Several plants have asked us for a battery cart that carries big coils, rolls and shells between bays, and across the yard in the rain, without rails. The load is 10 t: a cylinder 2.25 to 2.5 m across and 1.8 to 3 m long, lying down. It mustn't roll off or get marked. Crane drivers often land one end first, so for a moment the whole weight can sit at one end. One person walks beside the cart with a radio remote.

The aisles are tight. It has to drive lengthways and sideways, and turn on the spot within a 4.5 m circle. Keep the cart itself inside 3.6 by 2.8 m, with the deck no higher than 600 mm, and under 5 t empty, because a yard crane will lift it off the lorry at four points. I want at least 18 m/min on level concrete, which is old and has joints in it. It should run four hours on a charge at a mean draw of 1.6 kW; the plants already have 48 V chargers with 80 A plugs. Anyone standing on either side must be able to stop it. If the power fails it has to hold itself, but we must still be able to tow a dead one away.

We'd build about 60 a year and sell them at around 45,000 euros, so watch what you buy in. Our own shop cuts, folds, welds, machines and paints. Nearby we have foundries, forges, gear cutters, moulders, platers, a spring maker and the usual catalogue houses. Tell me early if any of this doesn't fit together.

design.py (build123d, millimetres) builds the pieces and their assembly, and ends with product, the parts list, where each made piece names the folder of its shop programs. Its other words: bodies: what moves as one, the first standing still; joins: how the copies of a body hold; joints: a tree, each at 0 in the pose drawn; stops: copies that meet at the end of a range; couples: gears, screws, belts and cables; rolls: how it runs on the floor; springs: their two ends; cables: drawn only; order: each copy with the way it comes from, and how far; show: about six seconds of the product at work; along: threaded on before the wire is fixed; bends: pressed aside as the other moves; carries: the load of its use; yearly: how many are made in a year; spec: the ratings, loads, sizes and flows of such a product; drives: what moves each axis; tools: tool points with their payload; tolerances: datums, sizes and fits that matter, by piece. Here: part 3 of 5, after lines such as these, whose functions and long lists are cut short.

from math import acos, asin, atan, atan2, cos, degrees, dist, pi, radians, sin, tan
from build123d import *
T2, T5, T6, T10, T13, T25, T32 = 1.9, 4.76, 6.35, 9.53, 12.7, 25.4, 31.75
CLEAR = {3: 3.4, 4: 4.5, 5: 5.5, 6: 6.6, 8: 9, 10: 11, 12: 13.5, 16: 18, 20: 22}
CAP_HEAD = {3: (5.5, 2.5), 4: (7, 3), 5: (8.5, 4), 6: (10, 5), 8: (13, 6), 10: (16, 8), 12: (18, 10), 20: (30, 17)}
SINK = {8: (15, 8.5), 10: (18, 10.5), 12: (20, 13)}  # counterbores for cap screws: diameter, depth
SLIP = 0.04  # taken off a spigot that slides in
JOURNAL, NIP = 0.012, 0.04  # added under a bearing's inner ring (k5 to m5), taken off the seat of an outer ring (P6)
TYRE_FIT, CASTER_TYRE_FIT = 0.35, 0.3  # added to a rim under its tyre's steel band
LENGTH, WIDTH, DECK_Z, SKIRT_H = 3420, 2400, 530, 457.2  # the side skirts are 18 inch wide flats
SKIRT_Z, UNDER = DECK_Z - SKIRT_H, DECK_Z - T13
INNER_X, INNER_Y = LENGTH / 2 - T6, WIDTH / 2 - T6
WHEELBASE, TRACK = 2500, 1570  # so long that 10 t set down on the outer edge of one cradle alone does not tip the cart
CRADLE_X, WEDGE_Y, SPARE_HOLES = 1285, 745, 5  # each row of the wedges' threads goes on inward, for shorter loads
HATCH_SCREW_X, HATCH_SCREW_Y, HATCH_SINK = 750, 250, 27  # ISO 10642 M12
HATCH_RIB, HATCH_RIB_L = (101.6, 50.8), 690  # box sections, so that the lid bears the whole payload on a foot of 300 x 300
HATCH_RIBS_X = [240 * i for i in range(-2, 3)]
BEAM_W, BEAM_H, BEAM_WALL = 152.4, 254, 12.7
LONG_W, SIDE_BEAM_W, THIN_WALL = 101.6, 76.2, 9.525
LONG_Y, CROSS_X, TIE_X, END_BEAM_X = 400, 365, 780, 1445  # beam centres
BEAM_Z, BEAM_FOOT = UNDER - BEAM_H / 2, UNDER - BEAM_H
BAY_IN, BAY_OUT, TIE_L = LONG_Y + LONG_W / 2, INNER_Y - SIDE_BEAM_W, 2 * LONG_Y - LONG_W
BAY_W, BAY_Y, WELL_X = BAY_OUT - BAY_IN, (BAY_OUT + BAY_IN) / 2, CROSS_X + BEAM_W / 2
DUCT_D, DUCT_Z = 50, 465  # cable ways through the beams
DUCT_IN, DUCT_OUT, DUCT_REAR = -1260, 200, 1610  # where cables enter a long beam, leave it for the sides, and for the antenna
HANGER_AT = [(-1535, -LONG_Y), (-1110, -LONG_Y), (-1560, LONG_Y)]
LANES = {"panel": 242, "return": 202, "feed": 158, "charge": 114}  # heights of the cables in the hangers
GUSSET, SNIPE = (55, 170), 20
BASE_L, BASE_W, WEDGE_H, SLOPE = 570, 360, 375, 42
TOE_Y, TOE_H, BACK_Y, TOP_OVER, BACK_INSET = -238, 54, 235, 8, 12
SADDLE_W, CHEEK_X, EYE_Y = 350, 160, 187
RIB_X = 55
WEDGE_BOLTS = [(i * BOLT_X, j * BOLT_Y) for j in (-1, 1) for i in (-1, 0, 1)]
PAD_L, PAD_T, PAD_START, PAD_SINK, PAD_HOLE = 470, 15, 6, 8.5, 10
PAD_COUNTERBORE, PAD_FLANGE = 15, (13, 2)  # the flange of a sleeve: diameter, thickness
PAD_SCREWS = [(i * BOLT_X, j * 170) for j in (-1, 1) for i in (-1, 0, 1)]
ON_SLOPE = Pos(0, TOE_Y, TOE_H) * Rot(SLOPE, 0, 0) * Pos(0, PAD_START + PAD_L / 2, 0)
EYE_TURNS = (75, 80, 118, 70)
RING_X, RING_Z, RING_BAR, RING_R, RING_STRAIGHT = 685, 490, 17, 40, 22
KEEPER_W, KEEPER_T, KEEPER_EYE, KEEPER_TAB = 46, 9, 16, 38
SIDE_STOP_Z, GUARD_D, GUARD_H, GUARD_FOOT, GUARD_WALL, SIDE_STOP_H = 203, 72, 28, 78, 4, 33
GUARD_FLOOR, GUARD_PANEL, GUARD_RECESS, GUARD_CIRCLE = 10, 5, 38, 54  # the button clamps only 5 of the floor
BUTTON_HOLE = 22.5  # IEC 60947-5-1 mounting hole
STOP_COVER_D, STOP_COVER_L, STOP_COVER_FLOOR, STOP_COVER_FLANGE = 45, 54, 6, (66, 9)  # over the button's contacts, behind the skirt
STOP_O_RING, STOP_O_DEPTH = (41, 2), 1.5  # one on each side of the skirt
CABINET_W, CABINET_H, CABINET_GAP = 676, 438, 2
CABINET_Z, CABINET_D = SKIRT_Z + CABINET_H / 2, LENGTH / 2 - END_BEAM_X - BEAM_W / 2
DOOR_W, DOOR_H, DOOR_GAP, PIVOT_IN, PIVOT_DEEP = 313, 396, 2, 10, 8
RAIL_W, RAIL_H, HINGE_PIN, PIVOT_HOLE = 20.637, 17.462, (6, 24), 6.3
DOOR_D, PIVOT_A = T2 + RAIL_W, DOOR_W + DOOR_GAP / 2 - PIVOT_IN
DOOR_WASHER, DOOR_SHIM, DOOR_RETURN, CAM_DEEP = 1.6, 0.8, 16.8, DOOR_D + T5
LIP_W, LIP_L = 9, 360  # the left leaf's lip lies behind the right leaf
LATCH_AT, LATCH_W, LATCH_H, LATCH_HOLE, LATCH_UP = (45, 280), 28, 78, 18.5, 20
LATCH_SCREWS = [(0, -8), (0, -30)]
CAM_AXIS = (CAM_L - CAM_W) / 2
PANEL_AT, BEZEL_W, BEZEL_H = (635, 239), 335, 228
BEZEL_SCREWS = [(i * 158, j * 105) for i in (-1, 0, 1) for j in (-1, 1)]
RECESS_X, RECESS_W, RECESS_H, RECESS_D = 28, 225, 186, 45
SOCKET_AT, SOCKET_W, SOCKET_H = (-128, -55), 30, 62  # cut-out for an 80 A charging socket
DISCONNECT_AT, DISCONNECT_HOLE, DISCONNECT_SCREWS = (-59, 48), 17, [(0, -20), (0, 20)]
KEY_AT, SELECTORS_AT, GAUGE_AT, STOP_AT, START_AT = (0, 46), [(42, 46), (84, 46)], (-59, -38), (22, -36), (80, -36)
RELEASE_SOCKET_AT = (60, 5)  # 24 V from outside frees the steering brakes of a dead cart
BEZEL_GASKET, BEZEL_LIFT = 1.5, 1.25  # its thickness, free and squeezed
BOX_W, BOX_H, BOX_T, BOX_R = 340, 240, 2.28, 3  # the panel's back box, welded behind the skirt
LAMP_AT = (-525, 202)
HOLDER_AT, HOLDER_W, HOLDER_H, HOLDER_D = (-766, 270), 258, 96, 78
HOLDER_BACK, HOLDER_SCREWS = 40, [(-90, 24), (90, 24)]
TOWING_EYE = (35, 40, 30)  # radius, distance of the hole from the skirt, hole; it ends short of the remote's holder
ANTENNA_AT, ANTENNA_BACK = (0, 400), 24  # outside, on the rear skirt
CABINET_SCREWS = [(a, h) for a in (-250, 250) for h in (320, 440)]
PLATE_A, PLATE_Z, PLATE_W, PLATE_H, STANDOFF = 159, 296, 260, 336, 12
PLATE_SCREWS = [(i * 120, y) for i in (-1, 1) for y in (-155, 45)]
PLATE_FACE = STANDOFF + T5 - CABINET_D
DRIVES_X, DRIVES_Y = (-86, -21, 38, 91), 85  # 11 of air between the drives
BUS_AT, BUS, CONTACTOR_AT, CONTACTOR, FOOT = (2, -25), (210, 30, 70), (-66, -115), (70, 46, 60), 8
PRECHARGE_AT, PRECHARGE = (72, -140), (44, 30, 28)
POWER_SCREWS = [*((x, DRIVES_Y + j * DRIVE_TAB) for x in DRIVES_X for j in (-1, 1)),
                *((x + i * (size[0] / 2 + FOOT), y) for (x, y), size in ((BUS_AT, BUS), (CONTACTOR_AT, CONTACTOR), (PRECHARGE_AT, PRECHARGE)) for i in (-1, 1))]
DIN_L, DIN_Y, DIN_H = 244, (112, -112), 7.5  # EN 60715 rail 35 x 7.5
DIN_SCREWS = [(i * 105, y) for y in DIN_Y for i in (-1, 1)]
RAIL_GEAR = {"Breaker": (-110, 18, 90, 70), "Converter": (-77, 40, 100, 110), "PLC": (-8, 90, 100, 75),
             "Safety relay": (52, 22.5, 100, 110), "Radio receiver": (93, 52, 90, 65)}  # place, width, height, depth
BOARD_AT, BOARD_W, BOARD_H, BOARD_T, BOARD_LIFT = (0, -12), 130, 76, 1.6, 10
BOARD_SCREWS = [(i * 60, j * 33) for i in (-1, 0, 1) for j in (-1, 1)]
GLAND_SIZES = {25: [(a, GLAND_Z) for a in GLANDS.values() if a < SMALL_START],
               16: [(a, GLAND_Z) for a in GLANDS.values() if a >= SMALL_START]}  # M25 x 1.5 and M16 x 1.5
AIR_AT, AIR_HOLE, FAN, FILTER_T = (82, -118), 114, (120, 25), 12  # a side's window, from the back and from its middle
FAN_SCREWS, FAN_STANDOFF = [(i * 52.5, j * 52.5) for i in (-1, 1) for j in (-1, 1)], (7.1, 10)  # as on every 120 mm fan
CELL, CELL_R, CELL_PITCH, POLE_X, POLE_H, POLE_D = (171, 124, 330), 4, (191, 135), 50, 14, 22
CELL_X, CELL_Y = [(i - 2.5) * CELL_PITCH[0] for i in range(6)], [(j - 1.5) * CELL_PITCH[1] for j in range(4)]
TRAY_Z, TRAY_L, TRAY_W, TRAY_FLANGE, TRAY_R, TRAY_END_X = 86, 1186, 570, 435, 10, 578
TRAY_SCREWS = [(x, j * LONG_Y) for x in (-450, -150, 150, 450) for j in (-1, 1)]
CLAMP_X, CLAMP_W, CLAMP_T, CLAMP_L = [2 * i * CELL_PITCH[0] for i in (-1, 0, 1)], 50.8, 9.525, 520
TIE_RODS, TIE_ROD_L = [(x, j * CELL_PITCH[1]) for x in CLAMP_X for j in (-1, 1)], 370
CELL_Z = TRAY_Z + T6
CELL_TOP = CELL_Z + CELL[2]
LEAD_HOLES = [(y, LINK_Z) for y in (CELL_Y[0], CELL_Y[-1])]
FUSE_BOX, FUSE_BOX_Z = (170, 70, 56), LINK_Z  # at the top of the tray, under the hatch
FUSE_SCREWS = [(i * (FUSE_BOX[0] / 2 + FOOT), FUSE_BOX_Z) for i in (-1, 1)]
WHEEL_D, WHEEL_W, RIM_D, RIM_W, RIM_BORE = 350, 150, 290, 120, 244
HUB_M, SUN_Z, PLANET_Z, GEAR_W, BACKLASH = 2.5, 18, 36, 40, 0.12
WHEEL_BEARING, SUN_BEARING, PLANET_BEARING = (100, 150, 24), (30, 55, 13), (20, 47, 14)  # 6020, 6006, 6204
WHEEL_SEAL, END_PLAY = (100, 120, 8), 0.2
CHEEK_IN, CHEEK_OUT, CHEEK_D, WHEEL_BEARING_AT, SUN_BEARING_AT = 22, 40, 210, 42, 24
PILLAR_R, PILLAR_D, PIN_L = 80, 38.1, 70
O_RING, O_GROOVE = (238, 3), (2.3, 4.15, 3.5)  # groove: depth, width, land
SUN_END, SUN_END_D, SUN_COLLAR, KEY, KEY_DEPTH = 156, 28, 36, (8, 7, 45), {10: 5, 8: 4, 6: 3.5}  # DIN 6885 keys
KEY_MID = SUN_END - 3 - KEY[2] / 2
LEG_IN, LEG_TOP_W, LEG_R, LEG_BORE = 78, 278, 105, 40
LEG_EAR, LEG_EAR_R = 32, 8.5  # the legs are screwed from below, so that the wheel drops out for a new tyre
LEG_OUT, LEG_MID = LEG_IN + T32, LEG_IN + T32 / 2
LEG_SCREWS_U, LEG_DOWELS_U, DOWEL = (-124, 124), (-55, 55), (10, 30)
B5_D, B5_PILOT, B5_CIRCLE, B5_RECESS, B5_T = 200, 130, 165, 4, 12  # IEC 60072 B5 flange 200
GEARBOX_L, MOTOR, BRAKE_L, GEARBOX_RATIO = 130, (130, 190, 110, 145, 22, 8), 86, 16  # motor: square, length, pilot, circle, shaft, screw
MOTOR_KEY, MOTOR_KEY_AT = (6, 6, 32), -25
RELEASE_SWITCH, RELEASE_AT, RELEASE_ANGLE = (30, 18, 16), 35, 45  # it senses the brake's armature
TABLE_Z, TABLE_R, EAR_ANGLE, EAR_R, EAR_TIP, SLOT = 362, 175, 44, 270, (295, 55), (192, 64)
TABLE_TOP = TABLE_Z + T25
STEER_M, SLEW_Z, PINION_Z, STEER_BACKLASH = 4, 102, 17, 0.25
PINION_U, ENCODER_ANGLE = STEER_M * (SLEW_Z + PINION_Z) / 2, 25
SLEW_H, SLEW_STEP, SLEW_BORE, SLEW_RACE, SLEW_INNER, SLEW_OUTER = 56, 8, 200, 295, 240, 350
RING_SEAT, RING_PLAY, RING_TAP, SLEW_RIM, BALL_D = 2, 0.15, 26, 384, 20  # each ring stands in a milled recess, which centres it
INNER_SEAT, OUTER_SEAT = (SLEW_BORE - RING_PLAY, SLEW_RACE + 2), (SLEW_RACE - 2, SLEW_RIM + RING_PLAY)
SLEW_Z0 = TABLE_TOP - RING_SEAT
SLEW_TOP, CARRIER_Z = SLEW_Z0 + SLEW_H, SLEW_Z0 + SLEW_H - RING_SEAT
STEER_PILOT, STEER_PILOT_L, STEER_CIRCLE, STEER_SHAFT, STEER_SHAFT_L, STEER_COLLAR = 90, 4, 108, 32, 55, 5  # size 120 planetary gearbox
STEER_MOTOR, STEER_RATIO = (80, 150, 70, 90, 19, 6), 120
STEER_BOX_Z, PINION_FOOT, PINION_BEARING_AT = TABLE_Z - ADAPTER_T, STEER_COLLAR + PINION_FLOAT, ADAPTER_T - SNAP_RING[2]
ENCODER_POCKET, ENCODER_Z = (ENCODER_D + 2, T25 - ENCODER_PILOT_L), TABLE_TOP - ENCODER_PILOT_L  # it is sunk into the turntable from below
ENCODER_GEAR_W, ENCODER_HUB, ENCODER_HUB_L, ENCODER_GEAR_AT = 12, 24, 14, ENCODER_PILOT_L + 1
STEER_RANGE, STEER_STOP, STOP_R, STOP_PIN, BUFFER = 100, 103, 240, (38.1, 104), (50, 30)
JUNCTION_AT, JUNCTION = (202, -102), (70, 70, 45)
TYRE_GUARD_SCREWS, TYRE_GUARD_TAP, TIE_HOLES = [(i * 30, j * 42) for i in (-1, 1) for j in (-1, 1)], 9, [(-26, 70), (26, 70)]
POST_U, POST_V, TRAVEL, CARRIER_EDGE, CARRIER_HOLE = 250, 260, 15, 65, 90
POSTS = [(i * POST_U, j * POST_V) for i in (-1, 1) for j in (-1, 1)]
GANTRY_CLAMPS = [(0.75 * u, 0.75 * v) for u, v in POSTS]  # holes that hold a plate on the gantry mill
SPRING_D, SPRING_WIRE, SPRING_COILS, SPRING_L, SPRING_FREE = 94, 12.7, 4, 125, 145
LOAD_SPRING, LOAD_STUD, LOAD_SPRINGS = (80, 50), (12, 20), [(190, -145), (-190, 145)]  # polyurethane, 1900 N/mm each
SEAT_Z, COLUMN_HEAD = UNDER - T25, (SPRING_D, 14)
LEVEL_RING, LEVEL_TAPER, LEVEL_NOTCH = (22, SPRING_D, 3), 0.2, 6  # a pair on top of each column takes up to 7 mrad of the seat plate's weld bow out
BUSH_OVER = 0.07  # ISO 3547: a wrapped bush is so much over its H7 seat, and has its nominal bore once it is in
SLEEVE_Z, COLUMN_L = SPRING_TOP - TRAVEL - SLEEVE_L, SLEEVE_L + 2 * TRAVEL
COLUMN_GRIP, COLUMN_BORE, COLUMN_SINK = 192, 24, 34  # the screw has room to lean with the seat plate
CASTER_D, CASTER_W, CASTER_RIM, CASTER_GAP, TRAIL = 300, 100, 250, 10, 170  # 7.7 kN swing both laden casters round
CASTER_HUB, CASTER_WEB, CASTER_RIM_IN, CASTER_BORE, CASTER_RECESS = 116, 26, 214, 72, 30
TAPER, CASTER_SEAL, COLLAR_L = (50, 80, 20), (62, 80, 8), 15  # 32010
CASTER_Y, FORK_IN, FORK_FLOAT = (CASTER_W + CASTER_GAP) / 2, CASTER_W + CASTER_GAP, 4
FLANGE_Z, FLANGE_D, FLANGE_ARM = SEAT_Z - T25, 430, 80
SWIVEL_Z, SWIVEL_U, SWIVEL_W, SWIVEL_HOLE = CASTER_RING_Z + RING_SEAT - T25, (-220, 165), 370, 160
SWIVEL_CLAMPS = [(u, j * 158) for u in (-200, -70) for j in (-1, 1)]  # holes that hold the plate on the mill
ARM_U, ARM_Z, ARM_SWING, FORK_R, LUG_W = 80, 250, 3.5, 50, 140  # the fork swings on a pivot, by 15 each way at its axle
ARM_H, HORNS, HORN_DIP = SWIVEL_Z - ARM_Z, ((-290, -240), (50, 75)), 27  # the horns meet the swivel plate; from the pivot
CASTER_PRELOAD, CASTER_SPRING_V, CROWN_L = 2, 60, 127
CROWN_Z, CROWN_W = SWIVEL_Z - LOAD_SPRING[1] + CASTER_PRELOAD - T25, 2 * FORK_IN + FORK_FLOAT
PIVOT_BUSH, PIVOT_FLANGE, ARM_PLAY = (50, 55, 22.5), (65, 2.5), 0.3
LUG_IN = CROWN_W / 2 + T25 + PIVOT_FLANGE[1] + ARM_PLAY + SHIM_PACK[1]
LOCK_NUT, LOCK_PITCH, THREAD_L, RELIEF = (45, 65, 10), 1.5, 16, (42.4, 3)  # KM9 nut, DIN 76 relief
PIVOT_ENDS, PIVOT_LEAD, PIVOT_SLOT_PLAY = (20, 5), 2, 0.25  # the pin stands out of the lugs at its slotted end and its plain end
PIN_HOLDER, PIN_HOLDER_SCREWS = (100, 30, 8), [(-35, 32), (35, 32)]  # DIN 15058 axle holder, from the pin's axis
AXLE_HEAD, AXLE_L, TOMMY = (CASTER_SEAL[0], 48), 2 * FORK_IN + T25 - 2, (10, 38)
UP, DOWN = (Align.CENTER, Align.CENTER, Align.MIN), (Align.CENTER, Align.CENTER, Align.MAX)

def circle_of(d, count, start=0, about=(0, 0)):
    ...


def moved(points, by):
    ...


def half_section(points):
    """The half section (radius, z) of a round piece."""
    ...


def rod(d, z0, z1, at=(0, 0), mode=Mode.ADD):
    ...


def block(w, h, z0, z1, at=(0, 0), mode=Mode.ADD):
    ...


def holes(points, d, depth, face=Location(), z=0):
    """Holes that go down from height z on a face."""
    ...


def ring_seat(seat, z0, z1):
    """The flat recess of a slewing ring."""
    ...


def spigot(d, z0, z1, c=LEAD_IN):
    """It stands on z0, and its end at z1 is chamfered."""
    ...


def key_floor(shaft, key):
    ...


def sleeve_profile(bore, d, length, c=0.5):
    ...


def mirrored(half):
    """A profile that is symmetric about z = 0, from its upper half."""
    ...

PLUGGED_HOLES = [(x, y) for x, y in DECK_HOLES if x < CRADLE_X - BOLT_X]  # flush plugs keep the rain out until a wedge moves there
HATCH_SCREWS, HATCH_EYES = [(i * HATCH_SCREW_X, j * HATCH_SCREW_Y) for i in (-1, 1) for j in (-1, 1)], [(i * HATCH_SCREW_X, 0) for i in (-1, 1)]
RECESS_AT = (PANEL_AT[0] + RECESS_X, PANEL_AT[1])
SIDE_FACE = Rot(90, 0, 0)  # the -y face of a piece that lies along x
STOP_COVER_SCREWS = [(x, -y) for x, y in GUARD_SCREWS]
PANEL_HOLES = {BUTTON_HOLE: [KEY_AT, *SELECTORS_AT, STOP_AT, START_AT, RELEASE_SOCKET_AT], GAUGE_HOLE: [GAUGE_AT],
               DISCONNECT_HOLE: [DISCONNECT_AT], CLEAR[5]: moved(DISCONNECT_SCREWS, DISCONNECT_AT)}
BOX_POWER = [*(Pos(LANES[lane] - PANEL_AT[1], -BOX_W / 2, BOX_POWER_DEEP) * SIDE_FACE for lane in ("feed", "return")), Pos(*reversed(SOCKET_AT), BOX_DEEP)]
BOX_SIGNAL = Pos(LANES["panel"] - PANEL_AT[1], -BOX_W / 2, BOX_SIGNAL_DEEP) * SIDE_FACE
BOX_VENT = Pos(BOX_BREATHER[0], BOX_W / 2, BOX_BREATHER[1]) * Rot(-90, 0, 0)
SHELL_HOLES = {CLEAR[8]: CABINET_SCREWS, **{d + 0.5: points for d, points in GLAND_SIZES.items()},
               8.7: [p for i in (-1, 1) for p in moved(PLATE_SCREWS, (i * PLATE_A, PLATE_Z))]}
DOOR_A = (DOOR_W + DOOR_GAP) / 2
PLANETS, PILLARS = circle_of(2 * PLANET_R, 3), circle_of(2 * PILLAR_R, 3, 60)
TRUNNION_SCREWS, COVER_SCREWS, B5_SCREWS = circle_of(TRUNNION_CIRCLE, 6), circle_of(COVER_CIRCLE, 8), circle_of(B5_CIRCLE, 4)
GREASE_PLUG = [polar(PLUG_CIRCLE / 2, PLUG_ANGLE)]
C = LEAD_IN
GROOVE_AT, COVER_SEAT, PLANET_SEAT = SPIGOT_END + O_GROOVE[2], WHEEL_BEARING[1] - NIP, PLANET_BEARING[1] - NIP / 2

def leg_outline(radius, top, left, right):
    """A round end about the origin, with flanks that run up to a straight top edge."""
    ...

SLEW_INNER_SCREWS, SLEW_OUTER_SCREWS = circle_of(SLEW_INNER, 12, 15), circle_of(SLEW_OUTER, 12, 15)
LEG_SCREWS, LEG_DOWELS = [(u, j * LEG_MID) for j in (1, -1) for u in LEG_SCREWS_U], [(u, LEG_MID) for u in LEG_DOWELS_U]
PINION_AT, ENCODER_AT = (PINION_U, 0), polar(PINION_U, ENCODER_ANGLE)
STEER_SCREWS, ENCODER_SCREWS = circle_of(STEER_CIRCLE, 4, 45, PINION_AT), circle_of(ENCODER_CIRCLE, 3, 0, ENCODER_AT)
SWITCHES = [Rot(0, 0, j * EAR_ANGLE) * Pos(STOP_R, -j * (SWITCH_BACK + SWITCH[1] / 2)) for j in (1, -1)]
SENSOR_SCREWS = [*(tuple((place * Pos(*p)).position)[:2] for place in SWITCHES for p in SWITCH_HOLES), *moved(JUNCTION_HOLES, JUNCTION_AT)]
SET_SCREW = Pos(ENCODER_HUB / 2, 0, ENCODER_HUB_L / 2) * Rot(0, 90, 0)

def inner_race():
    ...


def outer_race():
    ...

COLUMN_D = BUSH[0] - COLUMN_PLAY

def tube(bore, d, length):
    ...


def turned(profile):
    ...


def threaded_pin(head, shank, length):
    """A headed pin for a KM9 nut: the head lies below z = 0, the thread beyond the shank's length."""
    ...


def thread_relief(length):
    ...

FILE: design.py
COLUMN, COLUMN_END, COLUMN_SEAT = threaded_pin(COLUMN_HEAD, COLUMN_D, COLUMN_L), COLUMN_L + THREAD_L, COLUMN_GRIP - COLUMN_HEAD[1]


def make_guide_column():
    """Its wide head stays shut on its levelling rings up to 1500 N m, and seats the spring. Its nut ends the droop and keeps it in the module."""
    with BuildPart() as column:
        revolve(half_section(COLUMN), Axis.Z)
        thread_relief(COLUMN_L)
        rod(COLUMN_BORE, -COLUMN_HEAD[1], COLUMN_SEAT, mode=Mode.SUBTRACT)
        rod(COLUMN_SINK, COLUMN_SEAT, COLUMN_END, mode=Mode.SUBTRACT)
    return column.part


def make_levelling_ring():
    """One face is ground at a slant, and a notch marks the thick side. While the welded frame lies on its deck, each pair is turned in itself
    and as a whole until a level laid on it reads alike, within 0.3 mrad, at all four posts; the rings are then scribed to the seat plate."""
    bore, d, thick = LEVEL_RING
    with BuildPart() as ring:
        with BuildSketch():
            Circle(d / 2)
            Circle(bore / 2, mode=Mode.SUBTRACT)
            with Locations((d / 2, 0)):
                Rectangle(LEVEL_NOTCH, LEVEL_NOTCH, mode=Mode.SUBTRACT)
        extrude(amount=thick + 1)
        split(bisect_by=Plane(Pos(0, 0, thick) * Rot(0, -LEVEL_TAPER, 0)), keep=Keep.BOTTOM)
    return ring.part


def make_load_spring():
    """A polyurethane block at its free height, with its stud, as one solid"""
    with BuildPart() as spring:
        spigot(LOAD_SPRING[0], 0, LOAD_SPRING[1], 3)
        rod(LOAD_STUD[0], -LOAD_STUD[1], 0)
    return spring.part


def make_suspension_spring():
    """A coil of 123 N/mm, drawn as a tube of its fitted length"""
    return tube(SPRING_D - 2 * SPRING_WIRE, SPRING_D, SPRING_L)


def make_stop_pin():
    with BuildPart() as pin:
        rod(STOP_PIN[0], 0, STOP_PIN[1])
    return pin.part


# ---------------------------------------------------------------- casters

AXLE_D, NUT_LEG_BORE = TAPER[0] - 0.02, TAPER[0] + SLIP
AXLE = threaded_pin((AXLE_HEAD[0] - 0.06, AXLE_HEAD[1]), AXLE_D, AXLE_L)
PIVOT_D, PIVOT_SEAT, LUG_BORE = PIVOT_BUSH[0] - 2 * SLIP, PIVOT_BUSH[1], PIVOT_BUSH[0]
PIVOT_TOP, PIVOT_TIP = PIVOT_ENDS[0], -2 * (LUG_IN + T25) - PIVOT_ENDS[1]
PIVOT_PIN = [(0, PIVOT_TIP), (PIVOT_D / 2 - PIVOT_LEAD, PIVOT_TIP), (PIVOT_D / 2, PIVOT_TIP + PIVOT_LEAD), (PIVOT_D / 2, PIVOT_TOP - PIVOT_LEAD),
             (PIVOT_D / 2 - PIVOT_LEAD, PIVOT_TOP), (0, PIVOT_TOP)]
PIN_HOLDER_Y = PIN_HOLDER_SCREWS[0][1]
PIVOT_SLOT_W, PIVOT_SLOT_Y = PIN_HOLDER[2] + 2 * PIVOT_SLOT_PLAY, PIN_HOLDER_Y - PIN_HOLDER[1] / 2 - PIVOT_SLOT_PLAY
PIVOT_ON_LEG = (ARM_U + TRAIL, ARM_Z - CASTER_D / 2)
CROWN_U, CROWN_THREADS = CROWN_L / 2 - FORK_R - TRAIL, [(j * CASTER_SPRING_V, CROWN_L / 2 - FORK_R) for j in (-1, 1)]
CASTER_SEAT_Z, CUP_R = CASTER_W / 2 - CASTER_RECESS, (TAPER[1] - NIP) / 2
CASTER_CORE = mirrored([(CASTER_BORE / 2, CASTER_SEAT_Z), (CUP_R, CASTER_SEAT_Z), (CUP_R, CASTER_W / 2 - C), (CUP_R + C, CASTER_W / 2),
                        (CASTER_HUB / 2, CASTER_W / 2), (CASTER_HUB / 2 + 3, CASTER_WEB / 2), (CASTER_RIM_IN / 2 - 3, CASTER_WEB / 2), (CASTER_RIM_IN / 2, CASTER_W / 2),
                        ((CASTER_RIM + CASTER_TYRE_FIT) / 2 - C, CASTER_W / 2), ((CASTER_RIM + CASTER_TYRE_FIT) / 2, CASTER_W / 2 - 3)])
WEB_FILLET = 8
SPACER_LAND, SPACER_BORE = CASTER_BORE - 1, TAPER[0] + 0.4
SPACER_END, SPACER_NECK, SPACER_FLARE = 56, 8, 4  # within the abutment of a 32010's small face, and clear of its cage
COLLAR = sleeve_profile(TAPER[0] + 0.1, CASTER_SEAL[0], COLLAR_L)
SPACER = mirrored([(SPACER_BORE / 2, CASTER_SEAT_Z - C / 2), (SPACER_BORE / 2 + C / 2, CASTER_SEAT_Z), (SPACER_END / 2, CASTER_SEAT_Z),
                   (SPACER_END / 2, CASTER_SEAT_Z - SPACER_NECK), (SPACER_LAND / 2, CASTER_SEAT_Z - SPACER_NECK - SPACER_FLARE)])


def make_caster_flange():
    """Its four arms are bolted under the seat plate, outside the sweep of the wheels."""
    with BuildPart() as flange:
        with BuildSketch():
            Circle(FLANGE_D / 2)
            for j in (-1, 1):
                SlotCenterToCenter(2 * dist((0, 0), POSTS[0]), FLANGE_ARM, rotation=j * degrees(atan2(POST_V, POST_U)))
            Circle(SLEW_BORE / 2, mode=Mode.SUBTRACT)
        extrude(amount=T25)
        holes(POSTS, CLEAR[20], T25, z=T25)
        holes(GANTRY_CLAMPS, CLEAR[6], T25, z=T25)
        holes(SLEW_OUTER_SCREWS, 12, T25, z=T25)
        ring_seat(OUTER_SEAT, 0, RING_SEAT)
    return flange.part


def make_swivel_inner():
    with BuildPart() as ring:
        inner_race()
        holes(SLEW_INNER_SCREWS, 12, RING_TAP, z=RING_TAP)
    return ring.part


def make_swivel_outer():
    with BuildPart() as ring:
        outer_race()
        holes(SLEW_OUTER_SCREWS, CLEAR[12], SLEW_H, z=SLEW_H)
        holes(SLEW_OUTER_SCREWS, *SINK[12], z=SLEW_STEP + SINK[12][1])
    return ring.part


def make_swivel_plate():
    with BuildPart() as plate:
        with BuildSketch():
            with Locations((sum(SWIVEL_U) / 2, 0)):
                RectangleRounded(SWIVEL_U[1] - SWIVEL_U[0], SWIVEL_W, 15)
            Circle(SWIVEL_HOLE / 2, mode=Mode.SUBTRACT)
        extrude(amount=T25)
        holes(SLEW_INNER_SCREWS, CLEAR[12], T25, z=T25)
        holes(SWIVEL_CLAMPS, CLEAR[6], T25, z=T25)
        ring_seat(INNER_SEAT, T25 - RING_SEAT, T25)
    return plate.part


def make_pivot_lug():
    """Either lug takes the pin's holder on its outer face."""
    with BuildPart() as lug:
        extrude(leg_outline(FORK_R, ARM_H, -LUG_W / 2, LUG_W / 2), T25, dir=(0, 0, 1))
        holes([(0, 0)], LUG_BORE, T25, z=T25)
        holes(PIN_HOLDER_SCREWS, 12, T25, z=T25)
    return lug.part


def make_fork_crown():
    """It joins the legs over the wheels, and carries the load springs."""
    with BuildPart() as crown:
        block(CROWN_W, CROWN_L, 0, T25)
        holes(CROWN_THREADS, LOAD_STUD[0], T25, z=T25)
    return crown.part


def fork_leg(bore):
    """The axle lies on the origin. The rear horn ends the bump, and the front horn the droop."""
    px, py = PIVOT_ON_LEG
    rear, front = ([(px + p.X, py + p.Y) for p in (Vector(u, ARM_H).rotate(Axis.Z, turn) for u in horn)] for horn, turn in zip(HORNS, (ARM_SWING, -ARM_SWING)))
    dip = py + ARM_H - HORN_DIP
    with BuildPart() as leg:
        with BuildSketch():
            SlotCenterPoint((px / 2, py / 2), PIVOT_ON_LEG, 2 * FORK_R)
            Polygon((0, 0), PIVOT_ON_LEG, (px + FORK_R, py), *reversed(front), (front[0][0] - SNIPE, dip), (rear[1][0] + SNIPE, dip), *reversed(rear),
                    (-FORK_R, rear[0][1] - SNIPE), (-FORK_R, 0), align=None)
        extrude(amount=T25)
        holes([(0, 0)], bore, T25, z=T25)
        holes([PIVOT_ON_LEG], PIVOT_SEAT, T25, z=T25)
    return leg.part


def make_nut_leg():
    return fork_leg(NUT_LEG_BORE)


def make_head_leg():
    """The axle's head floats in this leg, so that the nut clamps the bearings without bending the fork."""
    return fork_leg(AXLE_HEAD[0])


def make_pivot_bush():
    """Its flange stands on z = 0."""
    (bore, _, length), (flange, thick), r = PIVOT_BUSH, PIVOT_FLANGE, (PIVOT_SEAT + BUSH_OVER) / 2
    return turned([(bore / 2, -length), (r - C / 2, -length), (r, C - length), (r, 0), (flange / 2, 0), (flange / 2, thick), (bore / 2, thick)])


def make_pivot_pin():
    """The holder lies on z = 0 and in its slot, so that it neither turns in the lugs nor walks out."""
    with BuildPart() as pin:
        revolve(half_section(PIVOT_PIN), Axis.Z)
        block(PIVOT_D, PIVOT_D, -PIVOT_SLOT_PLAY, PIVOT_SLOT_W - PIVOT_SLOT_PLAY, (0, PIVOT_SLOT_Y + PIVOT_D / 2), Mode.SUBTRACT)
    return pin.part


def make_pin_holder():
    with BuildPart() as holder:
        block(*PIN_HOLDER[:2], 0, PIN_HOLDER[2], (0, PIN_HOLDER_Y))
        holes(PIN_HOLDER_SCREWS, 13, PIN_HOLDER[2], z=PIN_HOLDER[2])
    return holder.part


def make_caster_axle():
    with BuildPart() as axle:
        revolve(half_section(AXLE), Axis.Z)
        thread_relief(AXLE_L)
        holes([(0, -TOMMY[1])], TOMMY[0], AXLE_HEAD[0], SIDE_FACE, AXLE_HEAD[0] / 2)
    return axle.part


def make_caster_core():
    with BuildPart() as core:
        revolve(half_section(CASTER_CORE), Axis.Z)
        fillet([e for e in core.edges().filter_by(GeomType.CIRCLE) if abs(abs(e.arc_center.Z) - CASTER_WEB / 2) < 0.01], WEB_FILLET)
    return core.part


def make_wheel_collar():
    return turned(COLLAR)


def make_bearing_spacer():
    """It is faced to suit its pair of bearings, for 0.05 of end play. Its land centres it in the hub until the axle comes."""
    return turned(SPACER)


# ---------------------------------------------------------------- standard parts

def hexagon(across, z0, z1, mode=Mode.ADD):
    with BuildSketch(Plane.XY.offset(z0)) as flats:
        RegularPolygon(across / 2, 6, major_radius=False)
    extrude(flats.sketch, z1 - z0, mode=mode)


def cap_screw(d, length):
    head, key = CAP_HEAD[d]
    with BuildPart() as screw:
        rod(d, -length, 0)
        rod(head, 0, d)
        hexagon(key, 0.45 * d, d, Mode.SUBTRACT)
    return screw.part


def button_screw(d, length):
    with BuildPart() as screw:
        revolve(half_section([(0, -length), (d / 2, -length), (d / 2, 0), (0.95 * d, 0), (0.95 * d, 0.08 * d), (0.75 * d, 0.33 * d), (0.4 * d, 0.55 * d), (0, 0.55 * d)]), Axis.Z)
        hexagon(0.6 * d, 0.15 * d, 0.55 * d, Mode.SUBTRACT)
    return screw.part


def countersunk_screw(d, length):
    head = 1.12 * d
    with BuildPart() as screw:
        revolve(half_section([(0, -length), (d / 2, -length), (d / 2, d / 2 - head), (head, 0), (0, 0)]), Axis.Z)
        hexagon(2 * d / 3, -0.4 * d, 0, Mode.SUBTRACT)
    return screw.part


def hex_bolt(d, length, across, head):
    with BuildPart() as bolt:
        rod(d, -length, 0)
        hexagon(across, 0, head)
    return bolt.part


def set_screw(d, length):
    with BuildPart() as screw:
        rod(d, -length, 0)
        hexagon(d / 2, -d / 3, 0, Mode.SUBTRACT)
    return screw.part


def hex_nut(d, across, high):
    with BuildPart() as nut:
        hexagon(across, 0, high)
        rod(d, 0, high, mode=Mode.SUBTRACT)
    return nut.part


def make_lock_nut():
    bore, d, high = LOCK_NUT
    with BuildPart() as nut:
        revolve(half_section([(bore / 2, 0), (d / 2 - 4.5, 0), (d / 2, 2.5), (d / 2, high), (bore / 2, high)]), Axis.Z)
        with PolarLocations(d / 2, 4):
            Box(5, 6, high, align=UP, mode=Mode.SUBTRACT)
    return nut.part


def make_clinch_nut():
    return turned([(3, -0.9), (4.35, -0.9), (4.35, 0), (5.5, 0), (5.5, 4), (3, 4)])


def pin(d, length):
    return turned([(0, 0), (0.4 * d, 0), (d / 2, 0.1 * d), (d / 2, length - 0.1 * d), (0.4 * d, length), (0, length)])


def plain_rod(d, z0, z1):
    with BuildPart() as piece:
        rod(d, z0, z1)
    return piece.part


def parallel_key(w, h, length):
    """It lies along z, with its underside on x = 0."""
    with BuildPart() as key:
        with BuildSketch(Plane.YZ):
            SlotOverall(length, w, rotation=90)
        extrude(amount=h)
    return key.part


def inner_ring(bore, d, w):
    return tube(bore, bore + 0.32 * (d - bore), w)


def outer_ring(bore, d, w):
    a, b = (bore + 0.32 * (d - bore)) / 2, (d - 0.3 * (d - bore)) / 2
    return turned([(a, 0.3), (b, 0.3), (b, 0), (d / 2, 0), (d / 2, w), (b, w), (b, w - 0.3), (a, w - 0.3)])


def taper_cone(bore, d, w):
    """Inner ring, rollers and cage, with the large end up; the cage stands proud of the small face."""
    a, b = bore / 2, d / 2
    return turned([(a, 0), (a + 4, 0), (a + 4, 1.6), (a + 5, 1.6), (a + 5, -1.5), (b - 6.5, -1.5), (b - 5.1, 1.6), (b - 1.5, 16), (a + 7.5, 17), (a + 7.5, w), (a, w)])


def taper_cup(d):
    return turned([(d / 2 - 5.5, 0), (d / 2, 0), (d / 2, 16), (d / 2 - 1.5, 16)])


def lip_seal(shaft, d, w):
    a = shaft / 2
    return turned([(a, 1.5), (a + 2, 1.5), (a + 2, w - 2), (d / 2 - 2, w - 2), (d / 2 - 2, 0), (d / 2, 0), (d / 2, w), (a + 1, w), (a, 3)])


def o_ring(bore, cord):
    with BuildPart() as ring:
        Torus((bore + cord) / 2, cord / 2)
    return ring.part


# ---------------------------------------------------------------- places

HERE, FLIP, ABOUT = Location(), Rot(180, 0, 0), Rot(0, 0, 180)
ENDS, ACROSS, UPRIGHT = [ABOUT, HERE], Rot(0, 0, 90), Rot(90, 0, 0)
CORNERS = [(i, j) for i in (-1, 1) for j in (-1, 1)]


def on(frames, *places):
    """Each of the places, in each of the frames."""
    return [frame * place for frame in frames for place in places or [HERE]]

def at(points, z=0, turn=HERE):
    return [Pos(x, y, z) * turn for x, y in points]


FRONT = [Plane((-LENGTH / 2, 0, 0), (0, -1, 0), (-1, 0, 0)).location]
REAR, FLANKS = [ABOUT * FRONT[0]], on([HERE, ABOUT], Pos(0, -WIDTH / 2, 0) * UPRIGHT)
SIDE_STOPS = on(FLANKS, Pos(0, SIDE_STOP_Z, 0))
BACK_WALL = on(FRONT, Pos(0, 0, -CABINET_D))
POWER, CONTROL = (on(FRONT, Pos(i * PLATE_A, PLATE_Z, PLATE_FACE)) for i in (-1, 1))
CABINET_SIDES = on(BACK_WALL, *[Pos(0, CABINET_Z, 0) * turn * Pos(CABINET_W / 2, 0, 0) * Rot(0, -90, 0) for turn in (ABOUT, HERE)])
AIR_WAYS = on(CABINET_SIDES, Pos(*AIR_AT, T2))  # outlet, inlet
BEZEL, RECESS = on(FRONT, Pos(*PANEL_AT, BEZEL_LIFT)), on(FRONT, Pos(*RECESS_AT, BEZEL_LIFT - RECESS_D))
PANEL_BOX, IN_BOX = on(FRONT, Pos(*PANEL_AT, -T6) * ACROSS * FLIP), Pos(0, 0, -BOX_T) * FLIP
STOP_COVERS = on(SIDE_STOPS, Pos(0, 0, -T6) * FLIP)
LATCH = on(FRONT, Pos(LATCH_AT[0], LATCH_AT[1] + LATCH_UP, 0))
TRAY_ENDS = on(ENDS, Plane((TRAY_END_X, 0, 0), (0, 1, 0), (1, 0, 0)).location)
WEDGES = [Pos(i * CRADLE_X, j * WEDGE_Y, DECK_Z) * (HERE if j > 0 else ABOUT) for i, j in CORNERS]
RINGS = on(FLANKS, *at([(-RING_X, RING_Z), (RING_X, RING_Z)]))
MODULES = on([HERE, ABOUT], Pos(WHEELBASE / 2, -TRACK / 2, 0))
AXLES = on(MODULES, Pos(0, 0, WHEEL_D / 2) * Rot(-90, 0, 0))
HUB_SIDES = on(AXLES, HERE, FLIP)
PLANET_AXES = on(AXLES, *at(PLANETS))
PLANET_SIDES = on(PLANET_AXES, HERE, FLIP)
GEARBOXES, BRAKES = on(AXLES, Pos(0, 0, LEG_OUT)), on(AXLES, FLIP * Pos(0, 0, LEG_OUT))
PINIONS = on(MODULES, Pos(*PINION_AT, STEER_BOX_Z))
STEER_BOXES = on(PINIONS, FLIP)
ENCODER_PHASE = ENCODER_ANGLE * (1 + SLEW_Z / PINION_Z) - 7 * 360 / PINION_Z  # in mesh, with the set screw outward
ENCODER_SHAFTS = on(MODULES, Pos(*ENCODER_AT, ENCODER_Z) * Rot(0, 0, ENCODER_PHASE))
GUIDES = on(MODULES, *at(POSTS))
CASTERS = [Pos(i * WHEELBASE / 2, i * TRACK / 2, 0) for i in (-1, 1)]
ARM_PIVOTS = on(CASTERS, Pos(ARM_U, -FORK_FLOAT / 2, ARM_Z) * Rot(-90, 0, 0))
LUGS = on(ARM_PIVOTS, *[side * Pos(0, 0, LUG_IN) for side in (ABOUT, FLIP)])
PIN_HOLDERS = on(LUGS[1::2], Pos(0, 0, T25))
CASTER_SPRINGS = [(-TRAIL, j * CASTER_SPRING_V - FORK_FLOAT / 2) for j in (-1, 1)]
CASTER_AXLES = on(CASTERS, Pos(-TRAIL, 0, CASTER_D / 2) * Rot(-90, 0, 0))
CASTER_WHEELS = on(CASTER_AXLES, Pos(0, 0, -CASTER_Y), Pos(0, 0, CASTER_Y))
CASTER_SIDES = on(CASTER_WHEELS, HERE, FLIP)
DUCT_MOUTHS = [Pos(x, j * y, DUCT_Z) * Rot(-90 * j * out, 0, 0) for j in (-1, 1) for x, y, out in (
    (DUCT_IN, TIE_L / 2, -1), (-DUCT_OUT, BAY_IN, 1), (DUCT_OUT, BAY_IN, 1), (DUCT_REAR, TIE_L / 2, -1)) if j > 0 or x != DUCT_REAR]
WELL_MOUTHS = on([HERE, ABOUT], *[Pos(CROSS_X + i * BEAM_W / 2, -BAY_Y, DUCT_Z) * Rot(0, 90 * i, 0) for i in (-1, 1)])
SIDE_GUSSETS = on([HERE, ABOUT], *[Pos(i * x - T10 / 2, -INNER_Y, BEAM_FOOT) * ACROSS * UPRIGHT for i in (-1, 1) for x in (CROSS_X, END_BEAM_X)])
END_GUSSETS = on([HERE, ABOUT], *[Pos(-INNER_X, j * LONG_Y + T10 / 2, BEAM_FOOT) * UPRIGHT for j in (-1, 1)])
HANGERS = [Pos(x - T6 / 2, y, 0) * ACROSS * UPRIGHT for x, y in HANGER_AT]
HANGER_EYES = [*((0, lane) for lane in ("panel", "return", "feed")), (1, "feed"), (1, "charge"), (2, "return")]
PIVOTS = [(PIVOT_DEEP - LENGTH / 2, j * PIVOT_A) for j in (1, -1)]
DOORS = on(FRONT, Pos(-DOOR_A, CABINET_Z, 0) * Rot(0, 180, 0), Pos(DOOR_A, CABINET_Z, 0) * FLIP)


def link_way(row, column, side):
    """Where the link leaves a pole: along its row, or at the row's end to the next row or to the fuse box."""
    turn = 1 if (row + (side < 0)) % 2 == 0 else -1
    if column + side in range(len(CELL_X)) or row + turn not in range(len(CELL_Y)):
        return Rot(0, 0, 90 - 90 * side)
    return Rot(0, 0, 90 * turn)


places = {
    "Deck middle": on([HERE, ABOUT], Pos(0, 0, UNDER)),
    "Deck end": on(ENDS, Pos(0, 0, UNDER)),
    "Deck plug, thread lock": on(ENDS, *at(PLUGGED_HOLES, DECK_Z)),
    "Hatch": [Pos(0, 0, UNDER)],
    "Hatch rib": at([(x, 0) for x in HATCH_RIBS_X], UNDER - HATCH_RIB[1] / 2, ACROSS),
    "Hatch screw, thread lock": at(HATCH_SCREWS, DECK_Z - HATCH_SINK / 2 + 1.12 * 12),
    "Long beam": [Pos(0, j * LONG_Y, BEAM_Z) for j in (-1, 1)],
    "Cradle beam": on([HERE, ABOUT], Pos(-END_BEAM_X, 0, BEAM_Z) * Rot(0, 0, -90)),
    "Tie beam": on(ENDS, Pos(TIE_X, 0, BEAM_Z) * ACROSS),
    "Cross beam": [Pos(i * CROSS_X, j * BAY_Y, BEAM_Z) * ACROSS for i, j in CORNERS],
    "Side beam": [Pos(0, j * (INNER_Y - SIDE_BEAM_W / 2), BEAM_Z) for j in (-1, 1)],
    "Seat plate": on(ENDS, Pos(WHEELBASE / 2, -TRACK / 2, SEAT_Z), Pos(WHEELBASE / 2, TRACK / 2, UNDER) * FLIP),
    "Side skirt": [Pos(0, j * (WIDTH - T6) / 2, 0) for j in (-1, 1)],
    "Front skirt": on(FRONT, Pos(0, 0, -T6)),
    "Rear skirt": on(REAR, Pos(0, 0, -T6)),
    "Skirt gusset": SIDE_GUSSETS + END_GUSSETS,
    "Ring keeper": RINGS,
    "Lifting ring": on(RINGS, Pos(0, 0, KEEPER_EYE)),
    "Towing eye": on(ENDS, Pos(LENGTH / 2 + TOWING_EYE[1], -LONG_Y, BEAM_FOOT + (THIN_WALL - T25) / 2) * ACROSS),
    "Beam grommet": DUCT_MOUTHS,
    "Well grommet": WELL_MOUTHS,
    "Cable hanger": HANGERS,
    "Hanger grommet": [HANGERS[n] * Pos(0, LANES[lane], T6) for n, lane in HANGER_EYES],

    "Wedge base": WEDGES,
    "Wedge rib": on(WEDGES, *[Plane.YZ.offset(i * RIB_X - T10 / 2).location for i in (-1, 1)]),
    "Wedge cheek": on(WEDGES, *[Plane.YZ.offset(x).location for x in (-CHEEK_X, CHEEK_X - T10)]),
    "Wedge saddle": WEDGES,
    "Wedge back": on(WEDGES, Pos(0, BACK_Y - BACK_INSET, 0) * UPRIGHT),
    "Pad": on(WEDGES, ON_SLOPE),
    "Pad sleeve": on(on(WEDGES, ON_SLOPE), *at(PAD_SCREWS)),
    "Pad screw": on(on(WEDGES, ON_SLOPE), *at(PAD_SCREWS, PAD_T - PAD_SINK + PAD_FLANGE[1])),
    "Eye bolt": [wedge * Pos(0, EYE_Y, WEDGE_H) * Rot(0, 0, turn) for wedge, turn in zip(WEDGES, EYE_TURNS)],
    "Wedge washer": on(WEDGES, *at(WEDGE_BOLTS, T10)),
    "Wedge bolt, thread lock": on(WEDGES, *at(WEDGE_BOLTS, T10 + 3)),

    "Stop guard": SIDE_STOPS,
    "Stop cover": STOP_COVERS,
    "Stop O-ring": [frame * Pos(0, 0, STOP_O_DEPTH / 2) for pair in zip(SIDE_STOPS, STOP_COVERS) for frame in pair],
    "Stop gland": on(STOP_COVERS, Pos(0, 0, STOP_COVER_L)),
    "Stop guard screw, thread lock": on(STOP_COVERS, *at(STOP_COVER_SCREWS, STOP_COVER_FLANGE[1])),
    "Side stop button": on(SIDE_STOPS, Pos(0, 0, GUARD_FLOOR)),
    "Side stop nut": on(SIDE_STOPS, Pos(0, 0, GUARD_FLOOR - GUARD_PANEL) * FLIP),
    "Antenna": on(REAR, Pos(*ANTENNA_AT, 0)),
    "Antenna nut": on(REAR, Pos(*ANTENNA_AT, -T6) * FLIP),
    "Warning lamp": on(FRONT, Pos(*LAMP_AT, 0)),
    "Lamp lens": on(FRONT, Pos(*LAMP_AT, 0)),
    "Lamp nut": on(FRONT, Pos(*LAMP_AT, -T6) * FLIP),
    "Remote holder": on(FRONT, Pos(*HOLDER_AT, HOLDER_D / 2) * Rot(-90, 0, 0)),
    "Holder nut": on(FRONT, *at(moved(HOLDER_SCREWS, HOLDER_AT), T2)),
    "Holder screw": on(FRONT, *at(moved(HOLDER_SCREWS, HOLDER_AT), -T6, FLIP)),

    "Panel box": PANEL_BOX,
    "Panel box end": on(PANEL_BOX, *[Plane.YZ.offset(x).location for x in (-BOX_H / 2 - BOX_T, BOX_H / 2)]),
    "Box power gland": on(PANEL_BOX, *BOX_POWER),
    "Box power gland nut": on(on(PANEL_BOX, *BOX_POWER), IN_BOX),
    "Box signal gland": on(PANEL_BOX, BOX_SIGNAL),
    "Box signal gland nut": on(PANEL_BOX, BOX_SIGNAL * IN_BOX),
    "Breather": on(PANEL_BOX, BOX_VENT),
    "Breather nut": on(PANEL_BOX, BOX_VENT * IN_BOX),
    "Bezel gasket": on(BEZEL, Pos(0, 0, -(BEZEL_LIFT + BEZEL_GASKET) / 2)),
    "Panel bezel": BEZEL,
    "Panel recess": RECESS,
    "Bezel screw, thread lock": on(BEZEL, *at(BEZEL_SCREWS, T2)),
    "Charging socket": on(BEZEL, Pos(*SOCKET_AT, T2)),
    "Disconnect switch": on(RECESS, Pos(*DISCONNECT_AT, 0)),
    "Disconnect knob": on(RECESS, Pos(*DISCONNECT_AT, 26)),
    "Disconnect screw, thread lock": on(RECESS, *at(moved(DISCONNECT_SCREWS, DISCONNECT_AT), T2)),
    "Key switch": on(RECESS, Pos(*KEY_AT, T2)),
    "Selector switch": on(RECESS, *at(SELECTORS_AT, T2)),
    "Emergency stop button": on(RECESS, Pos(*STOP_AT, T2)),
    "Start button": on(RECESS, Pos(*START_AT, T2)),
    "Release socket": on(RECESS, Pos(*RELEASE_SOCKET_AT, T2)),
    "Button nut": on(RECESS, *at(PANEL_HOLES[BUTTON_HOLE], 0, FLIP)),
    "Battery gauge": on(RECESS, Pos(*GAUGE_AT, T2)),
    "Gauge nut": on(RECESS, Pos(*GAUGE_AT, 0) * FLIP),

    "Cabinet shell": BACK_WALL,
    "Cabinet side": CABINET_SIDES,
    "Filter standoff": on(AIR_WAYS, *at(FAN_SCREWS, -T2)),
    "Air filter": [AIR_WAYS[0] * ABOUT, AIR_WAYS[1]],
    "Cabinet fan": on(AIR_WAYS[:1], Pos(0, 0, FILTER_T)),
    "Fan screw, nylon patch": on(AIR_WAYS[:1], *at(FAN_SCREWS, FILTER_T + FAN[1])),
    "Filter screw, nylon patch": on(AIR_WAYS[1:], *at(FAN_SCREWS, FILTER_T)),
    "Cabinet frame": on(FRONT, Pos(0, CABINET_Z, -T2)),
    "Door rail": on(FRONT, *[Pos(0, CABINET_Z, -T2 - RAIL_W / 2) * turn * Pos(0, T2 - CABINET_H / 2, 0) * UPRIGHT for turn in (HERE, ABOUT)]),
    "Seal frame": on(FRONT, Pos(0, CABINET_Z, -CAM_DEEP)),
    "Plate standoff": on(BACK_WALL, *at(SHELL_HOLES[8.7])),
    "Large gland": on(BACK_WALL, *at(GLAND_SIZES[25], 0, FLIP)),
    "Large gland nut": on(BACK_WALL, *at(GLAND_SIZES[25], T2)),
    "Small gland": on(BACK_WALL, *at(GLAND_SIZES[16], 0, FLIP)),
    "Small gland nut": on(BACK_WALL, *at(GLAND_SIZES[16], T2)),
    "Cabinet screw, thread lock": on(BACK_WALL, *at(CABINET_SCREWS, T2)),
    "Power plate": on(POWER, Pos(0, 0, -T5)),
    "Traction drive": on(POWER, *at([(x, DRIVES_Y) for x in DRIVES_X[:2]])),
    "Steering drive": on(POWER, *at([(x, DRIVES_Y) for x in DRIVES_X[2:]])),
    "Distribution block": on(POWER, Pos(*BUS_AT, 0)),
    "Main contactor": on(POWER, Pos(*CONTACTOR_AT, 0)),
    "Precharge unit": on(POWER, Pos(*PRECHARGE_AT, 0)),
    "Switchgear screw, thread lock": on(POWER, *at(POWER_SCREWS, 3)),
    "Control plate": on(CONTROL, Pos(0, 0, -T5)),
    "Mounting rail": on(CONTROL, *at([(0, y) for y in DIN_Y])),
    "Rail screw, thread lock": on(CONTROL, *at(DIN_SCREWS, 1)),
    **{name: on(CONTROL, Pos(x, DIN_Y[0], 0)) for name, (x, *_) in RAIL_GEAR.items()},
    "Terminal strip": on(CONTROL, Pos(0, DIN_Y[1], 0)),
    "Board standoff": on(CONTROL, *at(moved(BOARD_SCREWS, BOARD_AT), -T5)),
    "Brake board": on(CONTROL, Pos(*BOARD_AT, BOARD_LIFT - T5)),
    "Board screw, thread lock": on(CONTROL, *at(moved(BOARD_SCREWS, BOARD_AT), BOARD_LIFT - T5 + BOARD_T)),
    "Plate screw, thread lock": on(POWER + CONTROL, *at(PLATE_SCREWS)),
    "Left door": DOORS[:1],
    "Right door": DOORS[1:],
    "Door lip": on(FRONT, Pos(LIP_W / 2 - DOOR_GAP / 2 - T2, CABINET_Z, -DOOR_RETURN - T2)),
    "Door gasket": on(DOORS, Pos(0, 0, T2)),
    "Latch body": on(FRONT, Pos(*LATCH_AT, 0)),
    "Latch screw, thread lock": on(FRONT, *at(moved(LATCH_SCREWS, LATCH_AT), -T2, FLIP)),
    "Latch handle": LATCH,
    "Latch cam": on(LATCH, Pos(-CAM_AXIS, 0, -CAM_DEEP - T2)),
    "Cam screw, thread lock": on(LATCH, Pos(0, 0, -CAM_DEEP - T2) * FLIP),
    "Door washer": at(PIVOTS, SKIRT_Z + T2 + RAIL_H),
    "Door shim": at(PIVOTS, SKIRT_Z + CABINET_H - T2 - RAIL_H - DOOR_SHIM),
    "Hinge pin": at(PIVOTS, SKIRT_Z + T2) + at(PIVOTS, SKIRT_Z + CABINET_H - T2 - HINGE_PIN[1]),

    "Battery tray": [HERE],
    "Tray end": TRAY_ENDS,
    "Lead grommet": on(TRAY_ENDS[:1], *at(LEAD_HOLES, T6)),
    "Cell grid": [Pos(0, 0, CELL_Z)],
    "Cell packing": [Pos(0, 0, CELL_Z + T6)],
    "Battery cell": at([(x, y) for y in CELL_Y for x in CELL_X], CELL_Z),
    "Pole cap": [Pos(x + i * POLE_X, y, CELL_TOP) * link_way(row, column, i) for row, y in enumerate(CELL_Y) for column, x in enumerate(CELL_X) for i in (-1, 1)],
    "Cell clamp": at([(x, 0) for x in CLAMP_X], CELL_TOP, ACROSS),
    "Tie rod": at(TIE_RODS, TRAY_Z - 11 + TIE_ROD_L),
    "Tie rod nut": at(TIE_RODS, TRAY_Z, FLIP) + at(TIE_RODS, CELL_TOP + CLAMP_T),
    "Fuse box": on(TRAY_ENDS[:1], Pos(0, FUSE_BOX_Z, T6)),
    "Fuse box screw, thread lock": on(TRAY_ENDS[:1], *at(FUSE_SCREWS, T6 + 3)),
    "Tray screw, thread lock": at(TRAY_SCREWS, BEAM_FOOT - T6, FLIP),

    "Planet carrier": HUB_SIDES,
    "Carrier pillar": on(AXLES, *at(PILLARS, -CHEEK_IN)),
    "Pillar screw, thread lock": on(HUB_SIDES, *at(PILLARS, CHEEK_OUT - SINK[10][1])),
    "Planet pin": on(PLANET_AXES, Pos(0, 0, -PIN_L / 2)),
    "Planet shim": on(PLANET_SIDES, Pos(0, 0, GEAR_W / 2)),
    "Planet spacer": on(PLANET_AXES, Pos(0, 0, PLANET_BEARING[2] - GEAR_W / 2)),
    "Planet": on(PLANET_AXES, Rot(0, 0, 180 / PLANET_Z)),
    "Planet bearing inner": on(PLANET_SIDES, Pos(0, 0, GEAR_W / 2 - PLANET_BEARING[2])),
    "Planet bearing outer": on(PLANET_SIDES, Pos(0, 0, GEAR_W / 2 - PLANET_BEARING[2])),
    "Sun shaft": AXLES,
    "Sun bearing inner": on(HUB_SIDES, Pos(0, 0, SUN_BEARING_AT)),
    "Sun bearing outer": on(HUB_SIDES, Pos(0, 0, SUN_BEARING_AT)),
    "Sun key": on(HUB_SIDES, Pos(key_floor(SUN_END_D, KEY), 0, KEY_MID)),
    "Wheel core": AXLES,
    "Drive tyre": AXLES,
    "Wheel bearing inner": on(HUB_SIDES, Pos(0, 0, WHEEL_BEARING_AT)),
    "Wheel bearing outer": on(HUB_SIDES, Pos(0, 0, WHEEL_BEARING_AT)),
    "Hub cover": HUB_SIDES,
    "Cover O-ring": on(HUB_SIDES, Pos(0, 0, GROOVE_AT + O_GROOVE[1] / 2)),
    "Hub seal": on(HUB_SIDES, Pos(0, 0, WHEEL_W / 2 - WHEEL_SEAL[2])),
    "Cover screw, thread lock": on(HUB_SIDES, *at(COVER_SCREWS, WHEEL_W / 2 - SINK[8][1])),
    "Grease plug, thread lock": on(HUB_SIDES, *at(GREASE_PLUG, WHEEL_W / 2 - SINK[8][1])),
    "Bracket leg": on(AXLES, ABOUT * Pos(0, 0, LEG_IN), FLIP * Pos(0, 0, LEG_IN)),
    "Trunnion screw, thread lock": on(HUB_SIDES, *at(TRUNNION_SCREWS, LEG_OUT - B5_RECESS - SINK[12][1])),
    "Leg dowel": on(MODULES, *at(LEG_DOWELS, TABLE_Z - DOWEL[1] / 2)),
    "Turntable": on(MODULES, Pos(0, 0, TABLE_Z)),
    "Tyre guard": on(MODULES, Pos(0, 0, TABLE_Z) * ACROSS),
    "Guard screw, thread lock": on(MODULES, *at(TYRE_GUARD_SCREWS, TABLE_Z - T2, FLIP)),
    "Leg screw, thread lock": on(MODULES, *at(LEG_SCREWS, TABLE_Z - LEG_EAR, FLIP)),
    "Traction gearbox": GEARBOXES,
    "Traction gearbox output": GEARBOXES,
    "Traction gearbox input": GEARBOXES,
    "Flange screw": on(HUB_SIDES, *at(B5_SCREWS, LEG_OUT + B5_T)),
    "Traction motor": on(GEARBOXES, Pos(0, 0, GEARBOX_L)),
    "Traction motor shaft": on(GEARBOXES, Pos(0, 0, GEARBOX_L)),
    "Traction motor key": on(GEARBOXES, Pos(key_floor(MOTOR[4], MOTOR_KEY), 0, GEARBOX_L + MOTOR_KEY_AT)),
    "Traction motor screw": on(GEARBOXES, *at(circle_of(MOTOR[3], 4, 45), GEARBOX_L + B5_T)),
    "Wheel brake": BRAKES,
    "Wheel brake hub": BRAKES,
    "Brake release switch": on(BRAKES, Rot(0, 0, RELEASE_ANGLE - 90) * Pos(0, B5_D / 2, RELEASE_AT) * Rot(-90, 0, 0)),

    "Steering gearbox": STEER_BOXES,
    "Steering gearbox output": PINIONS,
    "Steering gearbox input": STEER_BOXES,
    "Steering gearbox screw": on(MODULES, *at(STEER_SCREWS, TABLE_TOP - SINK[8][1])),
    "Steering motor": on(STEER_BOXES, Pos(0, 0, GEARBOX_L)),
    "Steering motor shaft": on(STEER_BOXES, Pos(0, 0, GEARBOX_L)),
    "Steering motor key": on(STEER_BOXES, Pos(key_floor(STEER_MOTOR[4], MOTOR_KEY), 0, GEARBOX_L + MOTOR_KEY_AT)),
    "Steering motor screw": on(STEER_BOXES, *at(circle_of(STEER_MOTOR[3], 4, 45), GEARBOX_L + B5_T)),
    "Gearbox adapter": PINIONS,
    "Pinion bearing inner": on(PINIONS, Pos(0, 0, PINION_BEARING_AT)),
    "Pinion bearing outer": on(PINIONS, Pos(0, 0, PINION_BEARING_AT)),
    "Steering pinion": on(PINIONS, Pos(0, 0, PINION_FOOT)),
    "Pinion washer": on(PINIONS, Pos(0, 0, STEER_SHAFT_L)),
    "Pinion screw, thread lock": on(PINIONS, Pos(0, 0, STEER_SHAFT_L + T6)),
    "Steering encoder": on(MODULES, Pos(*ENCODER_AT, ENCODER_Z)),
    "Encoder screw": on(MODULES, *at(ENCODER_SCREWS, TABLE_TOP)),
    "Steering encoder shaft": ENCODER_SHAFTS,
    "Encoder gear": on(ENCODER_SHAFTS, Pos(0, 0, ENCODER_GEAR_AT)),
    "Encoder set screw, thread lock": on(ENCODER_SHAFTS, Pos(0, 0, ENCODER_GEAR_AT) * SET_SCREW),
    "Limit switch": on(MODULES, *[Pos(0, 0, TABLE_Z) * place for place in SWITCHES]),
    "Junction box": on(MODULES, Pos(*JUNCTION_AT, TABLE_Z)),
    "Sensor screw": on(MODULES, *at(SENSOR_SCREWS, TABLE_TOP)),
    "Slewing ring inner": on(MODULES, Pos(0, 0, SLEW_Z0)),
    "Slewing ring outer": on(MODULES, Pos(0, 0, SLEW_Z0)),
    "Inner ring screw": on(MODULES, *at(SLEW_INNER_SCREWS, SLEW_TOP - SLEW_STEP - SINK[12][1])),
    "Outer ring screw": on(MODULES, *at(SLEW_OUTER_SCREWS, CARRIER_Z + T25)),

    "Spring carrier": on(MODULES, Pos(0, 0, CARRIER_Z)),
